We want a cordless tracked robot that scrubs and vacuums home pools. Owners are tired of a cable floating about, and they want the floor, the walls and the waterline done without standing over it. Think of pools up to 12 by 6 m and 3 m deep, with chlorine, strong sun, and sand and leaves on the bottom. We'd sell about 30,000 a year at a middle price, so cost matters, but not to the point of returns for leaks.

It should drive at 10 m/min, be rated at 90 W and IP68, and run three hours on a charge. I'd like at least 12 m³/h through the pump and 2 litres of room for dirt. It has to charge from the charger we already buy, which is made for 21.6 V lithium packs and gives 3 A. Keep it under 11 kg dry and inside 480 x 480 x 300 mm, so it fits our shelf carton. People will haul it out one-handed while it's still full of water: count on 140 N at the handle, both lifted straight up and hanging nose up. A child's finger mustn't reach the pump's moving parts. Emptying the filter should need no tools, and there must be one obvious button that stops everything.

You know our shop: we're plastics moulders with our own toolroom, but we have no unscrewing moulds. Assembly is by hand at benches. A pool dealer should be able to change worn parts with ordinary hand tools.

The designer's answer:

**What the pool asks for**

The largest pool has 72 m² of floor and 2 x (12 + 6) x 3 = 108 m² of wall. A brush about 288 mm wide at 10 m/min covers 2.9 m² a minute, so one pass takes about an hour and three hours give nearly three passes. Speed and width are enough; the hard parts are climbing, sealing and lifting.

Climbing decides the layout. A dry mass near 10 kg can't hang on a wall, so the robot must almost float, and something must press it on. I could blow the pump's water out at the tail, but that only pushes it along. Blowing it out through the top presses the tracks on whatever they stand on. At 14 m³/h through a 64 mm duct the water leaves at 1.2 m/s, and 3.9 kg/s x 1.2 m/s gives nearly 5 N. With the suction underneath I estimate 10 N in all. Two foam floats high up and a stainless ballast plate on the floor trim the weight in water to about 2 N and keep the robot upright.

**One dry box, everything else wet**

Separate pods for battery, pump and drives would be easy to place, but each adds a gasket and sealed leads between them. I use one PC-ABS V0 box, 270 x 119.5 mm inside. The gearmotors lie at its front and leave by the ends, the pack lies behind them with the main board above, and the pump motor stands in a turret on the cover. The rest of the body floods.

At 3 m the water presses on the cover with 0.03 N/mm² x 270 x 119.5 = 970 N. That closes the joint, so the 18 screws only squeeze the 3.5 mm silicone cord by 20% in its 2.8 mm groove; ribs stiffen the cover. The lip seals are rated at 0.5 bar against 0.3, with two in line on the fast pump shaft. A relief valve vents the box outward if a cell gasses, and its port serves for the leak test.

**Tracks and brush from one gear**

A motor on the wheel's own axis would put the belt's pull on a sealed shaft and would need 2 N m. Instead each front wheel runs on a fixed 24 mm stub and carries an internal ring gear of 48 teeth. A 12-tooth acetal pinion drives it at 4:1. The gearmotor's 0.6 N m becomes 2.4, or about 2 N m after losses, and its 108 rpm becomes 27. With 48 cogs at 7.66 mm to a turn, that is 9.9 m/min. Module 2 and 0.4 mm of backlash let fine sand through; wear by coarser grains has to be tested.

The same ring gear turns a second pinion for the brush, which saves a motor and its seal. The brush must then be two halves: one solid roller would gear the tracks together and stop the robot steering. If a half takes 0.3 N m, it uses 1.2 of the wheel's 2 N m. The remaining 0.8 N m over 58.5 mm is 14 N a track, more than the tracks can grip with when 12 N presses the whole robot down.

The tracks are TPU, moulded endless without a cord or tensioner. They are made 0.7% short, which gives 2850 N x 0.007 = 20 N of tension. The drivers limit a jammed wheel to 5 N m, or 85 N of pull. I estimate 8 mm of slack then, against 14 mm before a cog rides out. But the 8 mm count on the 6.5 mm that the belt is stretched by, and TPU creeps: without them the slack reaches 14 mm. So the drivers' limit must come down, or a tensioner go in, though it would add moving parts in sandy water.

The output must stay in mesh under that load. I don't trust the box's feet for this, so a ring in the chassis wall centres each seal carrier right beside the gear. Webs behind the front stubs stiffen the wall.

**Water path**

Water enters a 170 x 18 mm floor slot at about 1.1 m/s, lifts a silicone flap and fills a basket. It leaves through a foam sleeve and 180 micron mesh. A bag underneath would mean turning over a heavy wet robot; the basket lifts out under a rear lid with a finger catch. Inside the foam and round the intake it holds about 2.6 litres.

A hood joins filter and pump; without it the pump would draw through the shell's vents. The axial impeller has a pitch of 62 mm. I expect 14 m³/h against 6 kPa, which is 23 W of water power from a 60 W motor at 2,800 rpm, so 40% efficiency is enough. About an eighth of that flow will leak in at the hood's joints.

**Skin, handle and materials**

At 30,000 a year nearly every piece is injection moulded, with straight draws and side slides. Sunlit shells are ASA, and the port cap, still PC-ABS, must be too; the chassis and hood are ABS; the wheels are PC-ABS. Impeller and duct are glass-filled PP. The port cap's thread is tapped after moulding, since we can't unscrew it from a tool. Flaps and gaskets are pressed silicone, the ballast is blanked, and the flat foam pieces, the meshes and the sponge are die-cut. Screws are stainless and form their own threads in the plastic.

The handle is a mouth in the nose, with a bar that the fingers hook 21 mm up behind. A folding handle would give more hand room, but its pivots would carry the whole load. Two ribs 3.6 mm thick carry the shelf over the mouth. With 140 N in the middle of a 244 mm span the moment is 8.5 N m. If the braces between them share the load, the ribs alone see about 28 MPa, against some 45 at which ASA yields.

**Power and leads**

The charger fixes six cells in series; three in parallel, of 3.5 Ah each, give 10.5 Ah and 227 Wh. They weigh about 50 g more than 2.6 Ah cells, or 0.5 N. The ballast plate is therefore 49 mm wide and not 62, which takes off 58 g of steel, or 0.5 N under water. Motor and pack leads stay inside the box. Only three 4 mm leads leave it, for charging, lights and button, through one clamped rubber plug. In-line plugs on the hood let the shell come off. Leads to the box's cover have service loops, so they can be connected while it is held up. The button cuts the drivers' supply without the processor.

**Assembly and service**

The box is filled, closed and leak-tested first, then gets its impeller, duct and floats. It drops into the chassis, the motor rings centre it from outside, and four screws hold it through the floor. Hood, pinions and brush follow, then the filter and the finished shell. The tracks go on last, each with its two wheels, held by one screw a wheel under a snap-on cap. So a worn track needs only a screwdriver. The outlet grille prises out to reach the impeller's screw.

**Check against the brief**

- Size: met. It is 426 mm over the caps, 416 mm long with the brush fins, and 268 mm high over the port cap when standing on the fin tips.
- Mass: met, at 9.75 kg dry.
- Speed: met by the gearing, at 9.9 m/min, nominally 10. Power: met, at 4.2 A x 21.6 V = 90 W.
- Three hours: to be tested. The pump's 60 W alone would drain 2.6 Ah cells, with 168 Wh, in 2.8 h, so the pack has dearer 3.5 Ah cells: 227 Wh, or three hours at 75 W. At the full 90 W they last 2.5 h, a miss, so the mean draw must be measured with the faster jet. Above 75 W the pump must slow down on the floor, where 12 m³/h takes about 0.63 of the power for 14.
- Charger: met on voltage and current. 10.5 Ah at 3 A is 3.5 h, plus the slow end of the charge. Its plug has still to be matched to the keyed socket.
- Flow: to be tested; 14 m³/h expected.
- Dirt: met, at 2.6 litres.
- IP68 at 3 m: to be tested, on every box by air and on samples in water.
- Handle: missed for a snatched lift, else to be tested in both directions. 28 against 45 MPa is too little for a snatch, so a stainless bar along the grip, bent back into both flanks, must carry 420 N, three times the load. Over 244 mm that is 25.6 N m, which at 205 MPa takes a round bar of 11 mm. The brow leaves less than that before the grip's rib, so the bar's place and its hold in the flanks have to be worked out.
- Fingers: to be tested. The outlet guard's ring gaps are 5.4 mm; the wedges in its middle are wider, but the grille's inner web cuts them to under 5 mm. With the basket out, the hood's bars guard the blades, which are 40 mm further on. Nine bars would leave 8 to 11 mm, enough for a child's finger, so there are 16. Their pitch is 6.65 mm and their thin ends are 1.75 mm, which leaves 4.9 mm. But the bars hang free for 44 mm, and 1 N bends a tip by about 1 mm, so a finger can still part them low down. From there it is over 70 mm to the blades; the test must press the probe in between the tips, and if it reaches the blades, the chassis must hold the bars' ends. The water passes them at 1.2 m/s instead of 1.0, which costs about 0.25 of the 6 kPa, or 2% of the flow.
- Tool-free emptying: met, by a finger catch and a snap-on basket cover.
- Stop button: missed as yet. It cuts the supply of all drivers, but is as dark as the deck, so it needs a colour of its own to be obvious.
- Hand tools: met for tracks, brush, gears and impeller. Missed for a new battery, which also needs the box tested again with air: the buyer must be asked whether dealers can have a pump and gauge.
- Unattended cleaning: not shown; the steering program has to be tried in a full-size pool.
- Cost: not costed; tools, pieces and bench time have to be priced before release.

Walls are to be tested, the waterline is missed, and climbing is the weakest point. The brush fins hang 4 mm below the tracks and need about 5 N to bend back. On a wall that leaves 5 N on the tracks to hold 2 N, a friction coefficient of 0.4 on wet tile. The brush helps, since it turns the same way as the wheels and faster. At the waterline it gets harder, as whatever rises out of the water loses its lift. With 3% of its 94 N gone, 5 N of press must hold 5 N, too much for wet tile. At 0.4 that takes 12.5 N, so softer fins and a faster jet must add 7.5 N; whether the running time and the 90 W allow it has to be worked out. Sand isn't in these sums: 0.1 litre of it in the basket weighs another 1 N under water. The press must allow for that, or the robot do the walls first. Under water with the pump off, the robot stands on its fins. Chlorine also attacks acetal slowly, so I treat the pinions and wheel bushes as wear parts.

The model that follows still lacks the handle's steel bar, the stronger press, the cure for slack tracks, a port cap of ASA and the stop button's own colour, and all of them hold up its release. The steel will also pull the robot down, so floats and ballast must then be trimmed to 2 N again.

design.py (build123d, millimetres) builds the pieces and their assembly, and ends with product, the parts list, where each made piece names the folder of its shop programs. Its other words: bodies: what moves as one, the first standing still; joins: how the copies of a body hold; joints: a tree, each at 0 in the pose drawn; after: joints that move first; holds_by: the pair that keeps a setting, or hand, or load; stops: copies that meet at the end of a range; couples: gears, screws, belts and cables; rolls: how it runs on the floor; cables: drawn only; order: each copy with the way it comes from, and how far; show: about six seconds of the product at work; comes_out: pulls right out; along: threaded on before the wire is fixed; limbs: a latch, tab or flap that bends as part of its piece; yearly: how many are made in a year; spec: the ratings, loads, sizes and flows of such a product; drives: what moves each axis. Part 1 of 3:

FILE: design.py
"""Cordless tracked pool cleaner. The nose points to -y, its own left to +x; y = 0 on the front axle, and heights count from the tracks' tread."""

import math
from functools import cache

from build123d import *


ADD, CUT, KEEP = Mode.ADD, Mode.SUBTRACT, Mode.INTERSECT
SIDES = (1, -1)  # left, right
FAR = 500
DRAFT = 0.6  # degrees, the least on a moulded face


def polar(radius, angle, centre=(0, 0)):
    return centre[0] + radius * math.cos(math.radians(angle)), centre[1] + radius * math.sin(math.radians(angle))


def paired(*spots):
    return [(side * x, y) for x, y in spots for side in SIDES]


# ---- Thread-forming screws: pilot, clearance hole, boss
ST29, ST35, ST42 = (2.3, 3.2, 6.2), (2.8, 3.9, 7.4), (3.3, 4.6, 8.6)
PILOT, CLEAR, BOSS = range(3)
TAB_T = 2.5  # ears, feet and floors that a screw bears on

# ---- Tracks and wheels
AXLE_Z, WHEELBASE = 62.5, 283.5
TRACK_X, TRACK_W, TRACK_BACK = 165, 38, 3
RIBS, RIB_FOOT, RIB_CREST = 66, 8.4, 5
WHEEL_COGS, STRAIGHT_COGS, COG_W, COG_H, COG_L = 48, 37, 3.6, 4.5, 32.6  # cogs inside the belt
COG_PITCH = WHEELBASE / STRAIGHT_COGS  # on the middle of the belt's back, which keeps its length as it bends
PITCH_R = WHEEL_COGS * COG_PITCH / (2 * math.pi)
WHEEL_R = PITCH_R - TRACK_BACK / 2
TRACK_FREE = 0.993  # its length as moulded
TRACK_SPAN, TRACK_R = TRACK_FREE * WHEELBASE, TRACK_FREE * PITCH_R
WHEEL_W, WEB_AT, WEB_T, SPOKES, RIM_BORE = 36, 15, 3, 4, 50
TONGUES, TONGUE_W, SNAP, SNAP_AT, SNAP_WINDOW = 4, 8, 0.7, 11, 3.5  # the cap's tongues, and their windows in the rim
STUB_D, STUB_END, BUSH_D, BUSH_L, BUSH_FLANGE, RETAINER_T = 24, 195.4, 28, 30, 1.5, 2.6
CAP_X, CAP_R, CAP_H, CAP_WALL, CAP_FLOOR = TRACK_X + WHEEL_W, 56.5, 12, 2.2, 3.6
CAP_SPOKES, CAP_TURN = 3, 95
COVER_H, COVER_WALL, COVER_LAND, COVER_LAND_R = 107, 2.6, 204, 65
COVER_BOSSES, COVER_SEAT = paired((55, -25), (55, 25)), 184  # clear of the bulkhead, for the driver
COVER_SCREWS = [(WHEELBASE / 2 + y, AXLE_Z + z) for y, z in COVER_BOSSES]

# ---- Gears: two pinions in the ring gear of each front wheel
MODULE, PRESSURE_ANGLE, SHIFT, BACKLASH = 2, 20, 0.3, 0.4
PINION_TEETH, RING_TEETH = 12, 48
GEAR_RATIO = RING_TEETH / PINION_TEETH
GEAR_SPAN = MODULE * (RING_TEETH - PINION_TEETH) / 2
TOOTH = MODULE * (math.pi / 2 + 2 * SHIFT * math.tan(math.radians(PRESSURE_ANGLE)))
MOTOR_ANGLE, BRUSH_ANGLE = 4 * 360 / RING_TEETH, 29.5 * 360 / RING_TEETH
MOTOR_AT, BRUSH_AT = polar(GEAR_SPAN, MOTOR_ANGLE, (0, AXLE_Z)), polar(GEAR_SPAN, BRUSH_ANGLE, (0, AXLE_Z))
GEAR_X, GEAR_W, GEAR_POCKET, PINION_X = 166.5, 12.5, 15, 159

# ---- Brush
BRUSH_X, BRUSH_L, CORE_R, SLEEVE_T, FLANGE_R, FLANGE_T = 4.5, 139.5, 24, 2.3, 27, 2
FIN_R = 43
# The soft fins hang this far below the tracks. They are drawn straight, with their tips on the floor;
# set down, the robot bends them back with about 5 N and stands on its tracks
FIN_HANG = 4
FINS, FIN_SEGMENTS, SLIT = 18, 6, 1.4
CORE_L, CORE_BORE, KEY_W, KEY_H, STRETCH = BRUSH_L - FLANGE_T, CORE_R - 2, 4, 2, 0.5
SEGMENT_L = (CORE_L - FLANGE_T) / FIN_SEGMENTS
AXLE_D, AXLE_L, AXLE_CHAMFER = 6, 336, 0.6
AXLE_THREAD, AXLE_PITCH, AXLE_TAPPED, AXLE_DRILLED, AXLE_WASHER = 3, 0.5, 6.5, 9, (3.2, 9, 0.8)
FLOOD_R, FLOOD_D = 14, 5  # holes that flood and drain the cores
JOURNAL_D, HEX_AF, HEX_X, BRUSH_BUSH_D = 13, 11, 130, 17

# ---- Chassis
CHASSIS_X, CHASSIS_WALL, KEEL_Z, FLOOR_Z = 162, 3, 8, 16
FLOOR_TOP = FLOOR_Z + CHASSIS_WALL
PLATE_R, TUNNEL_X, HOOD_R = 42, 149, 44
APRON_Y, APRON_Z, DENTS, DENT_PITCH, DENT_Z = -45, 114, 5, 42, 104
INTAKE_Y, INTAKE_L, INTAKE_W, CHIMNEY_Z = 221, 170, 18, 32
DRAIN_X, DRAIN, DRAIN_YS, DRAIN_STUD_X, DRAIN_STUDS = 124, (14, 26), (-15, 15), 139, (-22, 0, 22)
STUD_D, FLAP_T = 3.6, 1.5
SCUPPER, SCUPPERS = (4, 24), paired((155, 55), (155, 175), (155, 265))
KEEL_X = (TUNNEL_X + CHASSIS_X) / 2
KEEL_WEBS, KEEL_WEB_T = ((-10.5, 81), (10.5, 64)), 1.5  # y and top; the rear one ends under the seal carrier
KEEL_DRAIN_D, KEEL_DRAINS = 3.5, paired((KEEL_X, -16), (KEEL_X, 0))
EAR_X, EAR_YS, EAR_Z, EAR_T = 167.5, (108, 222), AXLE_Z + PLATE_R, 3
BALLAST, BALLAST_Y, BALLAST_R = (286, 49, 2), 95, 5
BOX_FEET, BALLAST_PEGS = paired((115, 76), (115, 114)), paired((60, BALLAST_Y))
BALLAST_HOLES = [(x, y - BALLAST_Y) for x, y in BOX_FEET + BALLAST_PEGS]
BALLAST_TOP = FLOOR_TOP + BALLAST[2]

# ---- Sealed box
BOX_X, BOX_Y, BOX_R = 135, (5.5, 125), 8.5  # inside, at the rim
BOX_Z, BOX_WALL, BOX_FLANGE = (34, 120), 3.5, 16  # underside and rim
BOX_BEVEL = HOOD_R + CHASSIS_WALL  # from the brush's axis
BOX_FLOOR, COVER_TOP = BOX_Z[0] + BOX_WALL, BOX_Z[1] + BOX_WALL
CORD, GROOVE, GROOVE_H, SCREW_LINE = 3.5, (2, 6.6), 2.8, 11.5
DEEP_BOSSES = [*paired(*((x, y) for x in (25, 75, 124) for y in (BOX_Y[0] - SCREW_LINE, BOX_Y[1] + SCREW_LINE))),
               *paired(*((BOX_X + SCREW_LINE, y) for y in (68, 108)))]
SHORT_BOSSES, SHORT_BOSS_H = paired((BOX_X + SCREW_LINE, 28)), 7.4  # over the motors' collars
BOX_SCREWS = DEEP_BOSSES + SHORT_BOSSES
MOTOR_X, MOTOR_D, MOTOR_L, GEARHEAD_L = 149, 36, 95, 38
MOTOR_PILOT, PUMP_PILOT, PILOT_H = 22, 25, 2
MOTOR_SCREWS = [polar(14, 45 + 90 * k) for k in range(4)]  # M3 on a 28 mm circle
SHAFT_D, SHAFT_FLAT, SHAFT_L, SHAFT_TAP, SHAFT_CLEAR, OUTPUT_FLATS = 8, 3, 24, 8, 4.4, 2
PINION_SEAT = MOTOR_X + SHAFT_L - PINION_X
SEAL_D, SEAL_W, SEAL_SHOULDER = 18, 5, 12
CARRIER_D, CARRIER_T, CARRIER_EAR, CARRIER_TURN, CARRIER_CORD = 41, 4, 28.5, 135, 2.5
CARRIER_EARS = [polar(CARRIER_EAR, CARRIER_TURN + turn, MOTOR_AT) for turn in (0, 180)]
CARRIER_NOSE_D, CARRIER_NOSE_X, MOTOR_RING_D = 22.2, CHASSIS_X + 0.5, 30
RING_FLANGE, RING_FLATS, RING_LUG, RING_LUG_Z = (34, 2), 32, (6, 8), (-4.7, -3.2)  # flange and lug of the motor ring take the chassis's wall between them
CORD_X, CORD_ROOM, CORD_BORE = 140, 1.7, CARRIER_D + 2 * 0.8 * CARRIER_CORD
PACK, PACK_Y, PACK_VOLTS = (170, 68, 39), 87, 21.6
PAD, PAD_R, PAD_T = (150, 56), 4, 5
TRAY_SCREWS, TRAY_FOOT_Z, TRAY_Z = paired((95, PACK_Y - 21), (95, PACK_Y + 21)), 48, BOX_FLOOR + PACK[2] + 0.7 * PAD_T
BOARD, BOARD_Z, BOARD_T, BOARD_R = (160, 64), 91, 1.6, 2
BOARD_HOLES = paired((75, -27), (75, 27))
FRONT_PLUGS = {"right motor": -44, "pack": -16, "pump": 8, "pump sensors": 23.5, "left motor": 44}  # x along the board's front edge
END_PLUGS, DEPTH_PLUG = {"charge": -15, "button": -3, "lights": 12}, 12  # y along its right end, and its left
GLAND_AT, GLAND_D, GLAND_H, GLAND_PCD, CLAMP_T = (-100, 102), 22, 8, 33, 2.8
GLAND_SCREWS = [polar(GLAND_PCD / 2, 90 + 72 * k) for k in range(5)]
LEAD_D, LEAD_PCD = 4, 9
LEAD_HOLES = [polar(LEAD_PCD / 2, 270 + 120 * k) for k in range(3)]
SENSOR_AT, SENSOR_THREAD, SENSOR_L, SENSOR_RING, SENSOR_GROOVE = (105, 104), 10, 17, (13, 2.5), 1.9
VALVE_AT = (38, 108)  # the relief valve has the depth sensor's thread and seal, and is the port of the leak test
RIB_X, RIB_Y, RIB_T, RIB_H, LOW_RIB_H = 56.5, 26, 2.2, 13, 8  # on the cover; the suction hood stands on the high ones
# Trim: the floats leave about 2 N of the weight under water; jet and suction press the tracks on a wall with about 10 N
FLOAT_AT, FLOAT, FLOAT_STEP, FLOAT_FOOT = (98.5, 83.5), (80, 111, 60), LOW_RIB_H + 0.5, (67, 98)
FLOAT_POSTS, FLOAT_SEAT, FLOAT_WASHER = paired((17, -16)), 13, (3.7, 11, 0.8)
FLOAT_SCREWS = paired(*((FLOAT_AT[0] + x, FLOAT_AT[1] + y) for x, y in FLOAT_POSTS))

# ---- Pump
PUMP_Y, GRILLE_D, GRILLE_Z, GRILLE_TILT = 70, 69, 244, 5
PUMP_AT = (0, PUMP_Y)
GRILLE_SPOKES, GRILLE_WEBS, GRILLE_WEB_T, GRILLE_WEB_H = 6, (8, 22.5), 2.6, 7
GRILLE_FOOT, GRILLE_SEAT, GRILLE_NECK, GRILLE_TONGUE, COLLAR_Z = 225, GRILLE_Z - GRILLE_WEB_H, 67.4, 10, 228
GUARD_RINGS, GUARD_T, GUARD_H = (12, 19, 26), 1.6, (4.5, 8)  # rings and spokes of the impeller's guard
PUMP_Z, PUMP_D, PUMP_L, PUMP_SHAFT = 168, 57, 56, 41
PUMP_SCREWS = [polar(19, 45 + 90 * k) for k in range(4)]  # M4 on a 38 mm circle
IMPELLER_Z, IMPELLER_D, HUB_D = 191, 61, 20
IMPELLER_SEAT = PUMP_Z + PUMP_SHAFT - IMPELLER_Z
BLADES, BLADE_SPAN, BLADE_Z, BLADE_RISE, BLADE_T = 5, 58, 7, 10, 2.4
DUCT_D, DUCT_Z, BELL_R = 64, (188, GRILLE_FOOT - 0.5), 40
DUCT_FOOT_Z, DUCT_FEET, DUCT_LEGS = 134, 52, (90, 210, 330)
DUCT_SCREWS = [polar(DUCT_FEET, angle, PUMP_AT) for angle in DUCT_LEGS]

# ---- Suction hood: a well round the filter and a dome over the pump
SUCTION_WALL, SUCTION_DRAFT = 2.4, 0.7
WELL_X, WELL_Y, WELL_R, WELL_Z = 135.6, (141.5, 299), 20, 170.5  # outside, at the foot
DOME_Y, DOME_FOOT, DOME_Z, WELL_SCREWS = 154, COVER_TOP + RIB_H + 0.2, 199, paired((138.5, INTAKE_Y - 50), (138.5, INTAKE_Y + 50))
GUARD_BARS, GUARD_PITCH, GUARD = 16, 6.65, (3.3, 12)  # a bar at its root; the gaps are widest at the thin ends, 4.9
LEAD_LANES, LEAD_PLUG, CLIP_W = {"charge": 116, "lights": 131, "button": 146}, (11, 44), 8
LANE_Z = DOME_Z + LEAD_PLUG[0] / 2

# ---- Filter
BASKET, BASKET_Z, BASKET_R = (206, 112), (FLOOR_TOP, 192), 14
BASKET_WALL, BASKET_DRAFT, BASKET_RIM, GRIP_Z = 2.4, 1.5, 7.5, 225
BASKET_SIDES = [(0, BASKET[1], 4), (180, BASKET[1], 4), (90, BASKET[0], 2), (270, BASKET[0], 2)]  # turn from the front, width across, windows
LOOP_X, LOOP_T, NIB_Z, NIB_W = BASKET[0] / 2 + BASKET_RIM + 0.2, 1.7, 175.5, 12
WINDOW_ROWS, WINDOW_W, WINDOW_PITCH = ((38, 97), (105, 164)), 33, 40
MESH_T, MESH_R = 0.3, 3
SPONGE_T, SPONGE_R, SPONGE_Z = 5, 10, (FLOOR_TOP + BASKET_WALL, BASKET_Z[1] - 5.5)  # from the basket's floor to its cover's spigot
WELL_GAP, WELL_SEAL, WELL_SEAL_T = 0.8, (-1.2, 7), 3  # the well's mouth, and the inner and outer edge of its seal, from the basket's wall
THROAT_Z, FLAP_STUDS, FLAP_STUD_Y = 62, (-70, -35, 0, 35, 70), 17

# ---- Skin. A hull ring: its height at the nose and at the tail, and the poles (x, y) of its left half
WALL, SEAM_GAP = 2.8, 0.3
HULL_RINGS = [
    (60, 60, [(40, -58), (90, -58), (130, -58), (154, -58), (163.6, -58), (163.6, -48), (163.6, 10),
              (163.6, 100), (163.6, 170), (163.6, 250), (163.6, 326), (163.6, 337), (152, 337), (60, 337)]),
    (92, 80, [(40, -57), (90, -57), (128, -56), (150, -55), (163.1, -54), (163.1, -41), (163.1, 15),
              (163.1, 100), (163.1, 170), (163.1, 250), (163.1, 322), (163.1, 336), (150, 336), (60, 336)]),
    (116, 96, [(40, -56), (88, -54), (123, -49), (144, -41), (160, -28), (162.7, -9), (162.7, 28),
               (162.7, 100), (162.7, 170), (162.7, 250), (162.7, 316), (162, 331), (146, 332), (60, 333)]),
    (125, 102, [(40, -55.6), (87, -53), (121, -46), (141, -35), (158, -18), (162.4, 2), (162.4, 34),
                (162.4, 100), (162.4, 170), (162.4, 248), (162.4, 312), (161, 329), (144, 330), (60, 331)]),
    (132, 107, [(40, -48), (86, -46), (118, -40), (138, -27), (155, -9), (161.8, 11), (162.2, 40),
                (162.2, 100), (162.2, 170), (162.2, 246), (162.2, 308), (160, 326), (141, 328), (60, 329)]),
    (133, 108, [(40, -46), (86, -44), (117, -38), (137, -26), (154, -8), (161.4, 11), (162, 40),
                (162, 100), (162, 170), (162, 246), (162, 308), (160, 325), (141, 327), (60, 328)]),
    (152, 114, [(40, -32), (84, -30), (114, -24), (133, -13), (150, 2), (158, 21), (161, 48),
                (161.4, 100), (161.4, 170), (161.4, 244), (161, 303), (158, 321), (137, 324), (60, 325)]),
    (185, 120, [(40, -28), (82, -25), (111, -18), (130, -7), (145, 9), (152, 29), (155, 55),
                (156, 100), (156, 170), (156, 240), (156, 296), (153, 316), (130, 321), (60, 322)]),
]
SHOULDER = [(40, -18, 220), (78, -15, 220), (104, -8, 220), (121, 5, 222), (132, 23, 225), (139, 45, 228), (142, 65, 231),
            (143, 108, 233), (143, 170, 224), (143, 240, 206), (143, 284, 191), (141, 304, 176), (120, 310, 179), (60, 312, 182)]
BEVEL = [(36, 16, 237), (64, 18, 238), (85, 21, 239), (98, 28, 241), (105, 40, 243), (110, 56, 246), (113, 72, 248),
         (116, 108, 251), (120, 164, 248), (122, 232, 233), (122, 272, 222), (120, 288, 212), (106, 293, 214), (54, 295, 216)]
# A roof row: y, and the heights at the middle, the valley, the ridge, its foot, the lid's seam and the edge
ROOF = [(25, 235.5, 235, 234.5, 234, 233, 231.5), (60, 242.5, 241.5, 241, 240, 239, 237), (106, 244, 242, 241.5, 239.5, 238.5, 236),
        (155, 240.5, 237.5, 239, 234, 233, 229), (203, 233.5, 230.5, 233, 226, 224.5, 219.5), (245, 225, 223, 225, 216, 214, 208.5),
        (275, 217, 216, 218, 207, 205, 199), (297, 203, 201, 201, 195, 194, 188), (325, 172, 170, 170, 168, 167, 163)]

# ---- Nose and handle
ARCH = [(TUNNEL_X, 40), (147, 80, 30), (133, 107, 30), (60, 113.5, 300)]
MOUTH = [(98, 136.5, 18), (122, 172, 2), (60, 176.5, 300)]
MOUTH_Z = MOUTH[0][1]
TRIM_T, TRIM_TOP, TRIM_PROUD, TRIM_DEPTH = 4, 168, 1, 10
TRIM_PEGS, PEG_D, PEG_HEAD = paired((8, -36), (32, -35.5), (64, -34.5)), 4, (6, 1.2)
LINER_Y, LINER_T, LINER_RIBS = 10, 2.3, (16, 48, 80)
LINER_GAP, LINER_SCREWS, LINER_EAR, LINER_EAR_Z = 2, paired((60, 19)), (11, 15), 172
SHELF_Y, SHELF_T, TOWERS, TOWER_D, TOWER_Z = 24, 3.8, paired((103, 9)), 14, 204
GRIP_Y, BEAM_Z, BEAM_T, BRACE_X, GUSSET_X = -15, 198, 3.6, (66, 124), 130  # ribs of the shelf
FINGER_X, FINGER_Y, FINGER_Z, FINGER_WALL = 52, (GRIP_Y + BEAM_T / 2, 12), 193, 3  # the well that the fingers hook into
GRIP_FOOT, GRIP_POCKETS, GRIP_POCKET_L = 168.5, ((0, -25), *paired((35.4, -24.1))), 33.6  # the bar before it; x and front of its pockets
SKIRT_SCREWS, BRACKET_SCREWS = paired((150, 100), (150, 180), (150, 256)), paired((90, 92), (86.5, 55))

# ---- Upper shell and lid
RECESS_R = 4  # blends of the scooped panels
VENTS, VENT_W, VENT_LEAN = ((73, 202, 20), (86, 198, 26), (100, 194, 30)), 4, 23  # y, z, length
DECK_Y, BULGE_Y, BULGE_R, BULGE_BLEND, LID_GAP = 106, 66, 63, 15, 1.5
LID_X, LID_END, LID_R, LEDGE_W = (126, 120), 294, 26, 5
HINGE_AT, TRUNNION_D, LID_OPEN = (73, 231), 5, 100  # past centre, so that it stays open
ARM_X, ARM_T, ARM_DEPTH, ARM_SLOT, CROOK_R, BRACKET_Y, BRACKET_H = 65, 14, 10, 6, 36, (82, 104), 15
CRADLE_X = ARM_X + ARM_T + 0.5
LATCH_W, LATCH_T, LATCH_Z, LATCH_ROOT, LATCH_BEND, BARB = 29, 1.5, 182, 202, 5.5, 1.2
POCKET_X, POCKET_Z, KEEPER_X, KEEPER_Y, KEEPER_Z = 16, 174, 9.5, LID_END + 0.4, LATCH_Z + 0.3

# ---- Deck
LIGHTS, LIGHT_PITCH, LIGHT_Z, LIGHT_D = 5, 16.3, 210.5, 4.4
LIGHT_XS = [(k - (LIGHTS - 1) / 2) * LIGHT_PITCH for k in range(LIGHTS)]
SIGHT, SIGHT_Z, SIGHT_FLANGE = (52, 10), 199, (3.3, 4.6)
SEAM_SLIT = (140, 0.9)
BROW_Y, BROW_LEAN = -24, 16  # the brow's face at the height of the sensor window
LAMP_BOARD, LAMP_Y, LAMP_Z, LAMP_HOLES = (84, 16), 0.5, 207, paired((37, -4))
INFRARED_AT, BAFFLE_T = (15, 202.5), 1.3  # x and z of the sender, and mirrored of the receiver
POD_Y, POD_WALL, POD_SCREWS, POD_EAR_Z = (-12, 10), 2, paired((52, 3)), 213
PORT_AT, BUTTON_AT, BLANK_AT, BLANK_D, BLEED_AT, BLEED_D = (-103, 69), (106, 72), (-60, 48), 31, (-100, 38), 2
SEATS, SEAT_Z, SEAT_T = ((PORT_AT, 35), (BUTTON_AT, 31)), 238, 2.6
PANEL_THREAD, PANEL_THREAD_L, SOCKET_L, SWITCH_L, BUTTON_TRAVEL = 16, 13, 20, 22, 1  # M16 x 1 panel mounts
CAP_THREAD, CAP_PITCH, CAP_THREAD_L, CAP_TAPPED, CAP_DRILLED = 22, 1.5, 6.5, 9, 11.5  # M22 x 1.5 of the charging socket
SOCKET_FLANGE, SOCKET_FLAT, PORT_CORD = 2, 7.3, 2
PORT_CAP_Z = SOCKET_FLANGE + 0.8 * PORT_CORD  # over the seat
BUMPER_AT, BUMPER_D, BUMPER_T, BUMPER_TILT = (85, -13.5, 219.5), 18, 4, 50
STEM_D, STEM_Y, STEM_L, STEM_BARB = 6, 6, 10, 7
GILL = ([(133, 208), (133, 193.5), (139, 193.5)], [(133, 192), (133, 189), (141, 189), (139.7, 192)])


def seam_z(y):
    """Height of the seam between nose and deck."""
    return 184 - 0.188 * y


def skirt_z(y):
    """Height of the seam between the flanks and the upper shell."""
    return 164 - 0.148 * y


def ledge_z(x, y):
    """Height of the ledge under the scooped panel."""
    return 184.5 - 0.18 * y + 0.2 * (154 - abs(x))


def eaves_z(y):
    """Height of the seam between the upper shell and the deck."""
    return 217 + 0.08 * y


# ---------------------------------------------------------------- sketches and plain features

def outline(corners):
    """A face through corners (u, v) or (u, v, radius)."""
    points, edges, ends = [Vector(c[0], c[1]) for c in corners], [], []
    for k, corner in enumerate(corners):
        here = points[k]
        a, b = (points[k - 1] - here).normalized(), (points[(k + 1) % len(points)] - here).normalized()
        radius, half = corner[2] if len(corner) > 2 else 0, math.radians(a.get_angle(b)) / 2
        ends.append((here + a * (radius / math.tan(half)), here + b * (radius / math.tan(half))))
        if radius:
            edges.append(Edge.make_three_point_arc(ends[k][0], here + (a + b).normalized() * (radius / math.sin(half) - radius), ends[k][1]))
    edges += [Edge.make_line(ends[k - 1][1], ends[k][0]) for k in range(len(ends))]
    face = Face(Wire(edges))
    return face if face.normal_at().Z > 0 else -face


def mirrored(half):
    return [*half, *((-c[0], *c[1:]) for c in half[::-1])]


def oblong(length, width, radius=0, at=(0, 0)):
    return outline([(at[0] + i * length / 2, at[1] + j * width / 2, radius) for i, j in ((-1, -1), (1, -1), (1, 1), (-1, 1))])


def grown(face, by):
    face = Face(face.outer_wire().offset_2d(by, kind=Kind.INTERSECTION)) if by else face
    return face if face.normal_at().Z > 0 else -face


def hexagon(across_flats):
    return outline([polar(across_flats / math.sqrt(3), 60 * k) for k in range(6)])


def half_section(profile):
    """A profile (r, z), to be revolved about z."""
    return Plane.XZ.location * (profile if isinstance(profile, Face) else outline(profile))


def level(z, *faces):
    """Sketches laid at that height, to be extruded."""
    return Sketch([Pos(0, 0, z) * face for face in faces])


def at_height(spots, z):
    return [Pos(*at, z(at) if callable(z) else z) for at in spots]


def prism(face, start, end, plane=Plane.XY, draft=0):
    """The face, extruded along the plane's normal; with draft it narrows from start to end."""
    face, way = face if isinstance(face, Face) else outline(face), (0, 0, abs(end - start))
    solid = Solid.extrude_taper(face, way, draft) if draft else Solid.extrude(face, way)
    return plane.offset(start).location * (solid if end > start else solid.mirror(Plane.XY))


def block(x0, x1, y0, y1, z0, z1):
    return Solid.make_box(x1 - x0, y1 - y0, z1 - z0, Plane((x0, y0, z0)))


def rod(at, d, start, end, plane=Plane.XY, draft=0):
    """A pin or boss, d across at its end; with draft it is thicker at its start."""
    base = Plane(plane.from_local_coords((*at, start)), z_dir=plane.z_dir * math.copysign(1, end - start))
    length = abs(end - start)
    return Solid.make_cone(d / 2 + length * math.tan(math.radians(draft)), d / 2, length, base) if draft else Solid.make_cylinder(d / 2, length, base)


def cored(at, d, mouth, end, plane=Plane.XY):
    """A moulded hole, d across at half its depth, with the least draft."""
    return rod(at, d - abs(end - mouth) * math.tan(math.radians(DRAFT)), mouth, end, plane, DRAFT)


def turned(profile):
    return Solid.revolve(half_section(profile), 360, Axis.Z)


def both(*solids):
    return [s for solid in solids for s in (solid, solid.mirror(Plane.YZ))]


def around(solid, count, start=0):
    return [solid.rotate(Axis.Z, start + k * 360 / count) for k in range(count)]


FRONT = Plane((0, 0, 0), x_dir=(1, 0, 0), z_dir=(0, -1, 0))  # u = x, v = z; its normal looks forward


def across(corners, half_width=FAR):
    """A side profile (y, z), extruded to both sides."""
    return prism(corners, -half_width, half_width, Plane.YZ)


def under(height, by=0):
    """All that lies more than `by` under a seam."""
    return across([(-FAR, height(-FAR) - by), (FAR, height(FAR) - by), (FAR, -FAR), (-FAR, -FAR)])


def gear(teeth, tip_r, root_r, thickness, start, end):
    """Involute teeth with half a degree of draft; one tooth points along x."""
    pitch_r, angle = MODULE * teeth / 2, math.radians(PRESSURE_ANGLE)
    base_r = pitch_r * math.cos(angle)

    def section(less, z):
        def half(r):
            pressure = math.acos(base_r / max(r, base_r))
            return math.degrees((thickness / 2 - less * 1.3) / pitch_r + math.tan(angle) - angle - math.tan(pressure) + pressure)

        def spot(r, a):
            return Vector(*polar(r - less, a), z)

        low, edges = max(root_r, base_r), []
        radii = [low + (tip_r - low) * t for t in (0, 0.15, 0.4, 0.7, 1)]
        for k in range(teeth):
            a, step = k * 360 / teeth, 360 / teeth
            up, down = [spot(r, a - half(r)) for r in radii], [spot(r, a + half(r)) for r in radii[::-1]]
            foot, heel, toe = spot(root_r, a - half(low)), spot(root_r, a + half(low)), spot(root_r, a + step - half(low))
            edges += [Edge.make_line(foot, up[0])] if low > root_r else []
            edges += [Edge.make_spline(up), Edge.make_line(up[-1], down[0]), Edge.make_spline(down)]
            edges += [Edge.make_line(down[-1], heel)] if low > root_r else []
            edges.append(Edge.make_line(heel, toe))
        return Wire(edges)

    return Solid.make_loft([section(0, start), section((end - start) * 0.01, end)], ruled=True)


def pinion_teeth(start):
    pitch_r = MODULE * PINION_TEETH / 2
    return gear(PINION_TEETH, pitch_r + MODULE * (1 + SHIFT), pitch_r - MODULE * (1.25 - SHIFT), TOOTH - BACKLASH / 2, start, start + GEAR_W)


def d_shaft(start, end, play=0, flats=1):
    """The flatted end of a motor shaft, or the bore that takes it, with that play at its floor."""
    draft = DRAFT if play else 0
    flat = prism(oblong(SHAFT_D, 2 * SHAFT_D, at=(SHAFT_FLAT + (SHAFT_D + play) / 2, 0)), end, start - 1, draft=draft)
    return rod((0, 0), SHAFT_D + play, start, end, draft=draft) - around(flat, flats)


# ---------------------------------------------------------------- the skin

def spline(poles):
    spans = len(poles) - 3
    return Edge.make_bspline(poles, [0, 0, 0, *range(spans + 1), spans, spans, spans], 3)


def ring(poles):
    half = [Vector(0, poles[0].Y, poles[0].Z), *poles, Vector(0, poles[-1].Y, poles[-1].Z)]
    return Wire([spline(half), spline([Vector(-p.X, p.Y, p.Z) for p in half[::-1]])])


def inward(poles, by):
    row = [Vector(-poles[0].X, poles[0].Y), *(Vector(p.X, p.Y) for p in poles), Vector(-poles[-1].X, poles[-1].Y)]
    normals = [Vector(0, 0, 1).cross(b - a).normalized() for a, b in zip(row, row[1:])]
    return [p + (a + b) * (by / (1 + a.dot(b))) for p, a, b in zip(poles, normals, normals[1:])]


def between(a, b, share):
    return [p + (q - p) * share for p, q in zip(a, b)]


def blend(a, b, c):
    """Rings on a curve from ring a to ring c that is drawn toward b."""
    return [between(between(a, b, k / 4), between(b, c, k / 4), k / 4) for k in range(5)]


def lofted(bands):
    """One solid from bands of sections; each band is smooth, and a crease may lie between two."""
    faces = [face for band in bands for face in Shell.make_loft(band, ruled=len(band) == 2).faces()]
    return Solid(Shell([Face(bands[0][0]), *faces, Face(bands[-1][-1])])).fix()


@cache
def roof(depth=0):
    """All under the top of deck and lid, lowered by depth."""
    def section(y, mid, valley, ridge, foot, seam, edge):
        half = [(30, mid), (60, (2 * mid + valley) / 3), (84, valley), (91, valley), (95, ridge), (101, ridge),
                (108, foot), (109, foot), (112, foot), (125, seam), (140, edge), (155, 2 * edge - seam), (170, 3 * edge - 2 * seam)]
        poles = [Vector(x, y, z - depth) for x, z in mirrored(half[::-1])[::-1]]
        return Wire([spline(poles), *Wire.make_polygon([poles[-1], (170, y, 20), (-170, y, 20), poles[0]], close=False).edges()])

    rows = [section(*row) for row in ROOF]
    crease, *heights = ROOF[0]
    lip, front = section(crease - 1, *(z - 0.9 for z in heights)), section(-80, *(z - 33 for z in heights))
    return lofted([[front, lip], [lip, rows[0]], rows, [rows[-1], section(345, *(z - 25 for z in ROOF[-1][1:]))]])


def roof_z(x, y):
    return max(point.Z for point, _ in roof().find_intersection_points(Axis((x, y, 0), (0, 0, 1))))


@cache
def hull_bands(depth):
    nets = [[Vector(x, y, nose + (tail - nose) * (y - row[0][1]) / (row[-1][1] - row[0][1])) for x, y in row] for nose, tail, row in HULL_RINGS]
    nets += [[Vector(p) for p in SHOULDER], [Vector(p) for p in BEVEL]]
    sinks = (1, 0.3, 0.3, 0.5, 0.6, 0.6, 0.3, 0.3, 0.6, 0.6)
    nets = [[p - Vector(0, 0, depth * sink) for p in inward(net, depth)] for net, sink in zip(nets, sinks)]
    foot, knee, nose, tip, groove, step, cheek, waist, shoulder, bevel = nets
    below, above = between(shoulder, waist, 0.05), between(shoulder, bevel, 0.07)
    crown = [Vector(0.9 * p.X, 15 + 0.9 * p.Y, 270) for p in bevel]
    return [blend(foot, knee, nose), blend(nose, tip, groove), [groove, step], blend(step, cheek, waist),
            [waist, below], blend(below, shoulder, above), [above, bevel], [bevel, crown]]


@cache
def walls(depth=0):
    """The body's sides and bevels, depth inside the skin; the roof is not yet cut."""
    return lofted([[ring(poles) for poles in band] for band in hull_bands(depth)])


@cache
def hull(depth=0):
    return walls(depth) & roof(depth)


def flank_recess(depth=0):
    """The scooped panel along each side of the upper shell, with its ledge."""
    def corner(x, y, z, ledge=False, front=False):
        for _ in range(8):
            at_x = x or 144.5 + 0.02 * (225 - z) - depth
            y = 54 + 0.45 * (215 - z) - 1.2 * (at_x - 144) - 1.7 * depth if front else y
            z = ledge_z(at_x, y) - depth if ledge else z
        return Vector(at_x, y, z)

    def frame(x):
        return Wire.make_polygon([corner(x, 0, 240, front=True), corner(x, 0, 170, True, True), corner(x, 345, 130, True), corner(x, 345, 240)])

    scoop, heel = Solid.make_loft([frame(None), frame(166)], ruled=True), corner(None, 0, 170, True, True)
    return both(scoop.fillet(RECESS_R + depth, [edge for edge in scoop.edges() if edge.distance_to(heel) < 0.01]))


def finger_pocket(depth=0):
    """Takes the lid's catch, whose travel its front wall ends"""
    return prism(oblong(2 * (POCKET_X + depth), 60 + 2 * depth, 1.5 + depth, (0, LID_END - LATCH_T - 3.2 + 30)), 230, POCKET_Z - depth, draft=1)


DECK_SEAM = [(30, seam_z(30)), (34, eaves_z(34)), (DECK_Y, eaves_z(DECK_Y))]
SKIRT_SEAM = [(30, seam_z(30)), (42, skirt_z(42)), (360, skirt_z(360))]


def nose_zone(by=0):
    return across(grown(outline([(-90, seam_z(-90)), *SKIRT_SEAM, (360, AXLE_Z), (-90, AXLE_Z)]), by - SEAM_GAP / 2), 200)


def deck_zone(by=0):
    return across(grown(outline([(-90, seam_z(-90)), *DECK_SEAM[:2], (200, eaves_z(200)), (200, 290), (-90, 290)]), by - SEAM_GAP / 2), 200)


def upper_zone(by=0):
    return across(grown(outline([*SKIRT_SEAM[::-1], *DECK_SEAM[1:], (DECK_Y, 290), (360, 290)]), by - SEAM_GAP / 2), 200)


def lid_plan(by=0, front=DECK_Y - 20):
    """The opening for the lid, seen from above."""
    taper = (LID_X[0] - LID_X[1]) / (LID_END - DECK_Y)
    return prism(mirrored([(LID_X[0] + by + taper * (DECK_Y - front), front), (LID_X[1] + by, LID_END + by, LID_R + by)]), 150, 280)


def arch(by=0):
    return prism(grown(outline(mirrored(ARCH)), by), 20, 120, FRONT)


def mouth():
    return prism(mirrored(MOUTH), -5, 120, FRONT)


def side_plate(by=0):
    """The outline of the chassis's side walls, behind the wheels."""
    front, rear, radius = -PLATE_R, WHEELBASE + PLATE_R, PLATE_R - 2
    return grown(outline([(front, 30), (rear, 30), (rear - 1, EAR_Z, radius), (front + 1, EAR_Z, radius)]), by)


# ---------------------------------------------------------------- chassis

def tub(depth=0):
    """The chassis's side view under the seam."""
    return grown(outline([(-58, AXLE_Z + 12), (-56.5, KEEL_Z, 52), (335, KEEL_Z, 50), (337, AXLE_Z + 12)]), -depth)


def tunnel(depth=0):
    """The room under the chassis: before the apron, round the brush and between the keels."""
    corner = polar(HOOD_R / math.cos(math.radians(40)), 43, BRUSH_AT)
    lip_z = corner[1] + (corner[0] - APRON_Y) * math.tan(math.radians(7))
    apron = [(-90, APRON_Z), (APRON_Y - 1, APRON_Z), (APRON_Y, lip_z, 4)]
    hood = [(*corner, HOOD_R), (corner[0] + 2.3, 32, 8), (58, FLOOR_Z, 20)]
    profile = outline([*apron, *hood, (400, FLOOR_Z), (400, -10), (-90, -10)])
    between_keels = mirrored([(TUNNEL_X + depth + 0.8, -20), (TUNNEL_X + depth - 0.8, 130)])
    return across(grown(profile, depth)) & prism(between_keels, -FAR, FAR, FRONT)


def chimney(depth=0):
    """The intake"""
    plan = oblong(INTAKE_L + 2 * depth, INTAKE_W + 2 * depth, 4 + depth, (0, INTAKE_Y))
    return prism(plan, FLOOR_Z + depth / 2 - 0.5, CHIMNEY_Z + (0 if depth else 1), draft=1.5)


def apron_dents():
    return [prism(oblong(16, 5, 2, ((k - DENTS // 2) * DENT_PITCH, DENT_Z)), -APRON_Y - 0.5, 120, FRONT) for k in range(DENTS)]


def chassis_bores():
    """Through the left wall: the seats of the brush bush and the motor ring, and the side cover's screws"""
    seat = rod(BRUSH_AT, BRUSH_BUSH_D, CHASSIS_X + 1, BRUSH_X + BRUSH_L, Plane.YZ, DRAFT)
    ring_seat = [rod(MOTOR_AT, MOTOR_RING_D, CHASSIS_X + 1, CHASSIS_X - 6, Plane.YZ), rod(MOTOR_AT, MOTOR_RING_D, CHASSIS_X + 0.1, CHASSIS_X - 0.4, Plane.YZ, 40)]
    return [seat, *ring_seat, *(rod(at, ST42[CLEAR], COVER_SEAT + 1, CHASSIS_X - 6, Plane.YZ, DRAFT) for at in COVER_SCREWS)]


def inside_x(z):
    """The drafted inner face of the chassis's side wall."""
    return CHASSIS_X - CHASSIS_WALL + (z - 65) * math.tan(math.radians(DRAFT))


def behind_brush(distance, reach=100):
    """What lies more than that distance from the brush's axis, toward the motors."""
    lean = math.degrees(math.atan2(MOTOR_AT[1] - BRUSH_AT[1], MOTOR_AT[0] - BRUSH_AT[0]))
    return Pos(0, *BRUSH_AT) * Rot(lean, 0, 0) * block(-FAR, FAR, distance, distance + 2 * reach, -reach, reach)


def lug(y):
    """Takes one of the nose shell's screws"""
    root, tip, half = CHASSIS_X - 1, EAR_X + ST35[BOSS] / 2, ST35[BOSS] / 2
    plan = [(root, y - half - 0.2), (tip, y - half, half - 0.3), (tip, y + half, half - 0.3), (root, y + half + 0.2)]
    height = [(root - 1, EAR_Z - 15.5), (EAR_X + 5, EAR_Z - 15), (EAR_X + 5, EAR_Z + 1), (root - 1, EAR_Z + 1)]
    return prism(plan, EAR_Z - 16, EAR_Z) & prism(height, -FAR, FAR, FRONT)


def lug_holes():
    """In each lug: the screw's hole, and a pocket that cores it out"""
    top, floor = EAR_Z + 1, EAR_Z - 13
    pilots = [cored((EAR_X, y), ST35[PILOT], top, floor) for y in EAR_YS]
    return pilots + [prism(oblong(2.4, 4, 0.6, (CHASSIS_X + 1.1, y)), top, floor, draft=DRAFT) for y in EAR_YS]


def wheel_stub():
    """A hollow stub with a boss in it for the retainer's screw"""
    length, outer, boss, pilot = STUB_END - CHASSIS_X, STUB_D / 2, ST42[BOSS] / 2, ST42[PILOT] / 2
    inner, collar = outer - 2.6, BUSH_FLANGE - 0.2
    outside = [(0, -1), (outer + 6.5, -1), (outer + 6.5, collar), (outer, collar), (outer - 0.31, length - 0.6), (outer - 0.9, length)]
    inside = [(inner + 0.35, length), (inner, 0), (boss + 0.3, 0), (boss - 0.1, length), (pilot + 0.1, length), (pilot - 0.25, 0), (0, 0)]
    return turned(outside + inside)


def keel_web(y, top):
    """Ties the side wall behind a front stub to the keel's inner wall and floor"""
    foot = KEEL_Z + CHASSIS_WALL - 1
    root = KEEL_WEB_T + 2 * (top - foot) * math.tan(math.radians(DRAFT))
    return prism(oblong(CHASSIS_X - TUNNEL_X - CHASSIS_WALL, root, at=(KEEL_X, y)), foot, top, draft=DRAFT)


def well(depth=0, bottom=FLOOR_TOP, top=WELL_Z):
    """The suction hood's part round the filter"""
    plan = oblong(2 * (WELL_X - depth), WELL_Y[1] - WELL_Y[0] - 2 * depth, WELL_R - depth, (0, sum(WELL_Y) / 2))
    return prism(plan, bottom, top - depth, draft=SUCTION_DRAFT)


def dome(depth=0, bottom=DOME_FOOT):
    """The suction hood's part over the pump"""
    by = SUCTION_WALL / 2 - depth + (COVER_TOP + RIB_H - bottom) * math.tan(math.radians(SUCTION_DRAFT))
    return prism(oblong(2 * (RIB_X + by), DOME_Y - RIB_Y + 2 * by, 3.5 - depth, (0, (RIB_Y + DOME_Y) / 2)), bottom, DOME_Z - depth, draft=SUCTION_DRAFT)


def under_dome(by=0):
    return dome(-0.1 - by, FLOOR_TOP - 1) & block(-FAR, FAR, 0, FAR, 0, DOME_FOOT + by)


def bulkhead():
    """Shuts the slot in the well's front, up to the top of the box's cover"""
    wall = prism(oblong(FAR, 4.6, at=(0, WELL_Y[0] + 1.1)), FLOOR_TOP - 1, COVER_TOP, draft=DRAFT) & dome(0.2, FLOOR_TOP - 2)
    return [wall, *(prism(oblong(3.2, 12, at=(x, WELL_Y[0] - 4.5)), FLOOR_TOP - 1, BOX_Z[1] - 16, draft=DRAFT) for x in (-45, 0, 45))]


def make_chassis():
    under_seam = block(-FAR, FAR, -FAR, FAR, 0, AXLE_Z - SEAM_GAP / 2)
    with BuildPart() as chassis:
        # tub, with the side walls that carry the wheels
        add(across(tub(), CHASSIS_X) & under_seam)
        extrude(Plane.YZ * side_plate(-SEAM_GAP), CHASSIS_X, both=True)
        between_walls = prism(mirrored([(inside_x(z), z) for z in (0, 120)]), -FAR, FAR, FRONT)
        add((across(tub(CHASSIS_WALL)) + block(-FAR, FAR, -50, 330, AXLE_Z + 5, 130)) & between_walls, mode=CUT)
        # floor, brush hood and apron
        in_tub, in_nose = across(tub(0.5), 155) & under_seam, walls(WALL + 0.5) & block(-155, 155, -90, 40, AXLE_Z - 2, 130)
        add((tunnel(CHASSIS_WALL) - behind_brush(BOX_BEVEL - 0.7, 12)) & (in_tub + in_nose))
        add(tunnel(), mode=CUT)
        add(apron_dents(), mode=CUT)
        # rims that locate the suction hood and the basket, and pegs that locate the ballast and guide the box
        hood_rim = (well(SUCTION_WALL + 0.2, FLOOR_TOP - 1) & block(-FAR, FAR, 0, FAR, 0, FLOOR_TOP + 6)) - block(-RIB_X, RIB_X, 0, DOME_Y, 0, FAR)
        add(hood_rim - prism(oblong(2 * WELL_X - 8.4, WELL_Y[1] - WELL_Y[0] - 8.4, WELL_R - 4.2, (0, sum(WELL_Y) / 2)), FLOOR_TOP + 7, FLOOR_TOP - 2, draft=1))
        add(bulkhead())
        guide = prism(oblong(BASKET[0] - 3, BASKET[1] - 3, BASKET_R - 1.5), FLOOR_TOP - 1, FLOOR_TOP + 8, draft=1)
        add(Pos(0, INTAKE_Y) * (guide - basket_body(0.3, bottom=FLOOR_TOP - 2)))
        add([rod(at, ST42[CLEAR] - 0.6, FLOOR_TOP - 1, BALLAST_TOP + 5, draft=1) for at in BALLAST_PEGS])
        for spots, size in ((BOX_FEET, ST42), (WELL_SCREWS, ST35)):
            with Locations(*at_height(spots, FLOOR_TOP - 1)):
                Hole(size[CLEAR] / 2, CHASSIS_WALL)
        # intake, drains of the well, and scuppers in the keels for the rest of the body
        add(chimney(2.5))
        add(chimney(), mode=CUT)
        drains = paired(*((DRAIN_X, INTAKE_Y + y) for y in DRAIN_YS))
        extrude(level(FLOOR_Z - 1, *(oblong(*DRAIN, 4, at) for at in drains)), CHASSIS_WALL + 2, mode=CUT)
        extrude(level(KEEL_Z - 1, *(oblong(*SCUPPER, 1.5, at) for at in SCUPPERS)), CHASSIS_WALL + 2, mode=CUT)
        with Locations(*at_height(paired(*((DRAIN_STUD_X, INTAKE_Y + y) for y in DRAIN_STUDS)), FLOOR_TOP - 1)):
            Hole(STUD_D / 2, CHASSIS_WALL)
        # webs behind the front stubs, and drains of the pockets that they make
        add(both(*(keel_web(*web) for web in KEEL_WEBS)))
        add([cored(at, KEEL_DRAIN_D, KEEL_Z + 2 * CHASSIS_WALL, KEEL_Z - 1) for at in KEEL_DRAINS], mode=CUT)
        # wheel stubs, posts for the side covers, lugs for the nose shell
        add(both(*(Plane.YZ.offset(CHASSIS_X).location * Pos(y, AXLE_Z) * wheel_stub() for y in (0, WHEELBASE))))
        add(both(*(rod(at, ST42[BOSS] + 0.6, CHASSIS_X - 1, COVER_SEAT, Plane.YZ, 1) for at in COVER_SCREWS)))
        add(both(*(lug(y) for y in EAR_YS)))
        add(both(*lug_holes(), *chassis_bores()), mode=CUT)
        # the seal carriers' noses drop through open slots, which are narrower than the motor rings' seats
        (y, z), half = MOTOR_AT, CARRIER_NOSE_D / 2 + 0.4
        slot = [(y - half - 0.5, EAR_Z + 1), (y - half, z), (y + half, z), (y + half + 0.5, EAR_Z + 1)]
        add(both(prism(slot, CHASSIS_X - 6, CHASSIS_X + 1, Plane.YZ)), mode=CUT)
    return chassis.part


def make_ballast():
    with BuildPart() as plate:
        with BuildSketch():
            RectangleRounded(*BALLAST[:2], BALLAST_R)
        extrude(amount=BALLAST[2])
        with Locations(*BALLAST_HOLES):
            Hole(ST42[CLEAR] / 2)
    return plate.part


# ---------------------------------------------------------------- shells, cut from the skin

def tower(at, depth=0):
    """A screw well that stands on the nose's shelf"""
    return rod(at, TOWER_D - 2 * depth, seam_z(at[1]) - (8 if depth else 2), TOWER_Z - depth, draft=2)


def level_pad(at, height):
    """A level seat for a screw in a sloping tab: the heights of its underside and top."""
    return height(at[1]) - WALL - 0.6, height(at[1]) + 0.6


def shelf_ribs():
    """The robot is lifted by the shelf over the handle: two braced beams span it, and gussets tie them into the flanks"""
    back = SHELF_Y - BEAM_T / 2 - 0.2

    def rib(plan, y, end):
        return prism(plan, seam_z(y) - SHELF_T / 2, end, draft=DRAFT)

    grip, beam = oblong(FAR, BEAM_T, at=(0, GRIP_Y)), oblong(FAR, BEAM_T, at=(0, back))
    brace = rib(outline([(BRACE_X[0] + 6, GRIP_Y), (BRACE_X[1], back), (BRACE_X[1] - 6, back), (BRACE_X[0], GRIP_Y)]), back, BEAM_Z - 0.5)
    over = [solid & walls(WALL + 0.8) for solid in (rib(grip, GRIP_Y, BEAM_Z), rib(beam, back, BEAM_Z))]
    gusset = rib(beam, back, 130) & prism([(GUSSET_X, 190), (GUSSET_X + 2, 160), (160, 135), (160, 190)], -FAR, FAR, FRONT)
    haunch = rib(oblong(FAR, 2, at=(0, SHELF_Y - 1.1)), back, 150) & prism([(GUSSET_X - 45, 179), (GUSSET_X + 4, 162), (GUSSET_X + 4, 179)], -FAR, FAR, FRONT)
    return [*over, *both(brace)], both(gusset, haunch)


def finger_well(depth=0, bottom=GRIP_FOOT):
    """Rises through the shelf behind the grip, 21 mm over its lower edge; depth is measured outward"""
    front, back = FINGER_Y
    return prism(oblong(2 * (FINGER_X + depth), back - front + 2 * depth, 4 + depth, (0, (front + back) / 2)), bottom, FINGER_Z + depth, draft=DRAFT)


def grip_bar(depth=0):
    """The rounded bar behind the mouth's upper edge"""
    front, back = -27.8, FINGER_Y[0]
    section = [(front, seam_z(front) - 2), (front, MOUTH[2][1] + 0.6), (back - 0.2, GRIP_FOOT, 5), (back + 0.1, seam_z(back) - 2)]
    return across(grown(outline(section), -depth)) & prism(oblong(2 * (FINGER_X + FINGER_WALL), FAR), FINGER_Z, GRIP_FOOT - 1, draft=DRAFT)

def grip_pockets(by=0):
    """They core the bar out from above"""
    back = FINGER_Y[0] - BEAM_T + 0.2
    floor = across([(-40, MOUTH[2][1] + 10.5 - by), (back + 5, GRIP_FOOT + 3 - by), (back + 5, 200), (-40, 200)])
    return [prism(oblong(GRIP_POCKET_L + 2 * by, back - front + 2 * by, 1, (x, (front + back) / 2)), BEAM_Z + 1, GRIP_FOOT, draft=DRAFT) & floor for x, front in GRIP_POCKETS]


def make_nose_shell():
    over, beneath = shelf_ribs()
    with BuildPart() as shell:
        add(walls() & nose_zone())
        # hollow, but for a shelf over the handle and tabs for the upper shell's screws
        shelf = block(-FAR, FAR, -90, SHELF_Y, 0, 250) - under(seam_z, SHELF_T)
        tabs = both(*(block(x - 6, x + 24, y - 7, y + 7, 0, 250) - under(skirt_z, WALL) for x, y in SKIRT_SCREWS[::2]))
        add(walls(WALL).cut(shelf, *beneath, *tabs), mode=CUT)
        # arch over the brush, mouth of the handle, openings for the chassis's side walls
        add([arch(), mouth(), *both(prism(side_plate(), CHASSIS_X - 9, 200, Plane.YZ))], mode=CUT)
        # beams, towers for the deck, seats, bosses for the liner, and ears that are screwed down inside the tracks
        add([*over, *(tower(at) for at in TOWERS)])
        add([rod(at, 8, *level_pad(at, skirt_z)) for at in SKIRT_SCREWS])
        add([rod(at, ST35[BOSS], seam_z(at[1]) - 1, LINER_EAR_Z, draft=1) for at in LINER_SCREWS])
        add([rod(at, ST35[BOSS], seam_z(at[1]) - 1.5, seam_z(at[1]) + 3.5, draft=1) for at in LINER_SCREWS])
        ears = [[(CHASSIS_X - 1, y - 17), (EAR_X + 6, y - 6, 4), (EAR_X + 6, y + 6, 4), (CHASSIS_X - 1, y + 17)] for y in EAR_YS]
        add(both(*(prism(ear, EAR_Z, EAR_Z + EAR_T) for ear in ears)))
        add([*(tower(at, TAB_T) for at in TOWERS), *(cored(at, ST35[PILOT], LINER_EAR_Z - 1, 186) for at in LINER_SCREWS)], mode=CUT)
        seats = at_height(TOWERS, TOWER_Z) + at_height(SKIRT_SCREWS, lambda at: skirt_z(at[1]))
        with Locations(*seats, *at_height(paired(*((EAR_X, y) for y in EAR_YS)), EAR_Z)):
            Hole(ST35[CLEAR] / 2, EAR_T + 2)
        # the grip, and the fingers' well with its air holes; a fin on it parts the infrared sender from the receiver
        fin = prism(oblong(2, 4.4, at=(0, POD_Y[0] - 2.5)), FINGER_Z, LAMP_Z - 1.5, draft=DRAFT)
        add([grip_bar() & walls(0.8), finger_well(FINGER_WALL) - under(seam_z, SHELF_T / 2), fin])
        add([finger_well(), *grip_pockets(), *both(rod((FINGER_X - 4, 0), BLEED_D, FINGER_Z - 1, FINGER_Z + FINGER_WALL + 1))], mode=CUT)
    return shell.part


def vents():
    return [prism(Pos(y, z) * Rot(0, 0, VENT_LEAN) * oblong(VENT_W, length, 1), 138, 200, Plane.YZ) for y, z, length in VENTS]


def keeper():
    """One of the two ledges that the catch's barb lies under"""
    return prism(Pos(KEEPER_Y, KEEPER_Z) * outline([(0, 0), (5.5, 0), (5.3, 4), (1.6, 4)]), KEEPER_X, POCKET_X + 1, Plane.YZ)


@cache
def upper_skin(depth=0):
    return hull(depth).cut(*flank_recess(depth), finger_pocket(depth))


def cradle():
    """A beam that hangs from the deck on two screws, with the fork that a trunnion of the lid lies in between them"""
    (y, z), (tab_x, tab_y), slot = HINGE_AT, BRACKET_SCREWS[2], TRUNNION_D / 2 + 0.2
    low, waist = level_pad((tab_x, tab_y), eaves_z)

    def plan(front):
        return oblong(3, BRACKET_Y[1] - 0.5 - front, at=(CRADLE_X + 1.45, (BRACKET_Y[1] - 0.5 + front) / 2))

    fork = across(Pos(y, 0) * outline(mirrored([(slot + 0.1, z + TRUNNION_D), (slot, z - slot, slot - 0.1)])))
    tab = prism([(CRADLE_X + 1, tab_y - 5), (tab_x + 4.8, tab_y - 5, 4), (tab_x + 4.8, tab_y + 5, 4), (CRADLE_X + 1, tab_y + 5)], waist, low, draft=DRAFT)
    return (prism(plan(y - 7), waist, z + TRUNNION_D / 2, draft=DRAFT) - fork) + [prism(plan(tab_y - 6), waist, waist + 3 - BRACKET_H, draft=DRAFT), tab]


def make_upper_shell():
    with BuildPart() as shell:
        add(upper_skin() & upper_zone())
        # hollow, but for the ledge under the lid, ribbed brackets for the deck and the hinge, and bosses
        ledge = ((lid_plan(2.9) - lid_plan(-LEDGE_W, 60)) & block(-FAR, FAR, DECK_Y, FAR, 0, FAR)) - roof(2 * WALL)
        bracket = block(CRADLE_X + 1, 160, *BRACKET_Y, 0, 250) - under(eaves_z, WALL)
        spans = ((CRADLE_X + 1.5, BRACKET_Y[0] + 2), (BRACKET_SCREWS[0][0] + 6, sum(BRACKET_Y) / 2), (CRADLE_X + 1.5, BRACKET_Y[1] - 2))
        ribs = [prism(oblong(80, 2.6, at=(x + 40, y)), eaves_z(y), eaves_z(y) - BRACKET_H, draft=DRAFT) for x, y in spans]
        bosses = [rod(at, ST35[BOSS], skirt_z(at[1]) + 24, level_pad(at, skirt_z)[1], draft=1) for at in SKIRT_SCREWS]
        add(upper_skin(WALL).cut(ledge, *both(bracket, *ribs), *bosses), mode=CUT)
        # the lid's seat and opening, and the vents
        seat, opening = lid_plan(0.5) - roof(WALL + 0.3), lid_plan(-LEDGE_W, 60) & block(-FAR, FAR, DECK_Y - 1, FAR, LATCH_Z + 4, FAR)
        add([seat, opening - finger_pocket(WALL + 0.5), *both(*vents())], mode=CUT)
        add([*(rod(at, 9, *level_pad(at, eaves_z)) for at in BRACKET_SCREWS[:2]), *both(cradle(), keeper())])
        with Locations(*at_height(BRACKET_SCREWS, lambda at: eaves_z(at[1]))):
            Hole(ST35[CLEAR] / 2, WALL + 2)
        add([cored(at, ST35[PILOT], skirt_z(at[1]) - 1, ledge_z(*at) - WALL) for at in SKIRT_SCREWS], mode=CUT)
    return shell.part


def sight_face(by=0):
    return oblong(SIGHT[0] + 2 * by, SIGHT[1] + 2 * by, SIGHT[1] / 2 + by - 0.1, (0, SIGHT_Z))


def brow_openings():
    """Light holes, sensor window and the two triangular gills: all are drawn forward."""
    lights = [rod((x, LIGHT_Z), LIGHT_D + 0.1, 14, 90, FRONT) for x in LIGHT_XS]
    return [*lights, prism(sight_face(), 15, 90, FRONT), *both(*(prism(gill, -24, 90, FRONT) for gill in GILL))]


def bumper_place(side):
    return Pos(side * BUMPER_AT[0], *BUMPER_AT[1:]) * Rot(BUMPER_TILT, 0, 0)


def deck_plan(by=0):
    """The deck, seen from above: its rear edge blends into a bulge round the grille."""
    with BuildSketch() as plan:
        with Locations((0, DECK_Y + by)):
            Rectangle(FAR, FAR, align=(Align.CENTER, Align.MAX))
        with Locations((0, BULGE_Y)):
            Circle(BULGE_R + by)
        fillet([corner for corner in plan.vertices() if abs(corner.X) < BULGE_R], BULGE_BLEND - by)
    return prism(plan.face(), 150, 280)


def brow_slit():
    """In the middle of the seam under the brow; the air over the nose's shelf leaves by it."""
    return under(seam_z, -SEAM_SLIT[1]) & prism(oblong(SEAM_SLIT[0], 30, at=(0, BROW_Y)), 180, 200, draft=3)


def make_deck():
    screws = [  # places, size, foot of the boss, end of its hole
        (TOWERS, ST35, TOWER_Z, 224.5),
        *(([at], ST35, level_pad(at, eaves_z)[1], eaves_z(at[1]) + 14.6) for at in BRACKET_SCREWS),
        (POD_SCREWS, ST29, POD_EAR_Z, 225),
    ]
    with BuildPart() as deck:
        add(hull() & (deck_zone() & deck_plan(-SEAM_GAP / 2)))
        with Locations(Pos(0, PUMP_Y, GRILLE_Z - 0.5) * Rot(GRILLE_TILT, 0, 0)):  # collar round the grille
            add(rod((0, 0), GRILLE_D + 3.4, -5.5, 0, draft=55))
        # hollow, but for bosses, pads under the grille and the seats, and ribs that keep the lid's trunnions down
        bosses = [rod(at, size[BOSS], 250, foot, draft=0.7) for spots, size, foot, _ in screws for at in spots]
        pads = [rod(PUMP_AT, GRILLE_D + 4.6, 250, COLLAR_Z, draft=1), *(rod(at, d + 5, 250, SEAT_Z - SEAT_T, draft=1) for at, d in SEATS)]
        pads += [bumper_place(side) * rod((0, 0), BUMPER_D + 4, 2, -BUMPER_T - SEAT_T, draft=45) for side in SIDES]
        plan = oblong(2.8, BRACKET_Y[1] - HINGE_AT[0] + 6, at=(CRADLE_X + 2.2, (BRACKET_Y[1] + HINGE_AT[0] - 4) / 2))
        rib = prism(plan, 245, HINGE_AT[1] + TRUNNION_D / 2 + 0.2, draft=1)
        add(hull(WALL).cut(*bosses, *pads, *both(rib)), mode=CUT)
        # level seats for the port and the button, slanted ones for the bumpers
        seats = [rod(at, d, 250, SEAT_Z, draft=2) for at, d in SEATS]
        seats += [bumper_place(side) * rod((0, 0), BUMPER_D + 0.4, 1, -BUMPER_T, draft=42) for side in SIDES]
        add([*seats, *brow_openings(), brow_slit()], mode=CUT)
        # the grille's stepped bore and keyway
        add([rod(PUMP_AT, GRILLE_D + 0.6, 250, GRILLE_SEAT, draft=1), rod(PUMP_AT, GRILLE_NECK + 0.35, 250, COLLAR_Z - 1, draft=DRAFT)], mode=CUT)
        add(Pos(*PUMP_AT, GRILLE_FOOT) * grille_key(0.4), mode=CUT)
        with BuildSketch(Plane.XY.offset(SEAT_Z)):
            for spots, d in (([PORT_AT, BUTTON_AT], PANEL_THREAD + 0.2), ([BLEED_AT], BLEED_D)):
                with Locations(*spots):
                    Circle(d / 2)
            with Locations((PORT_AT[0], PORT_AT[1] - SOCKET_FLAT - 1.1)):  # a flat keeps the socket from turning with its cap
                Rectangle(PANEL_THREAD, 2, mode=CUT)
        extrude(amount=12, both=True, mode=CUT)
        stems = both(rod((BUMPER_AT[0], BUMPER_AT[1] + STEM_Y), STEM_D, 210, 230))
        add([*stems, *(cored(at, size[PILOT], foot - 1, end) for spots, size, foot, end in screws for at in spots)], mode=CUT)
        # the blank for a second port
        add(rod(BLANK_AT, BLANK_D + 1, 230, 250) - rod(BLANK_AT, BLANK_D - 1, 230, 250) - roof(0.5), mode=CUT)
    return deck.part
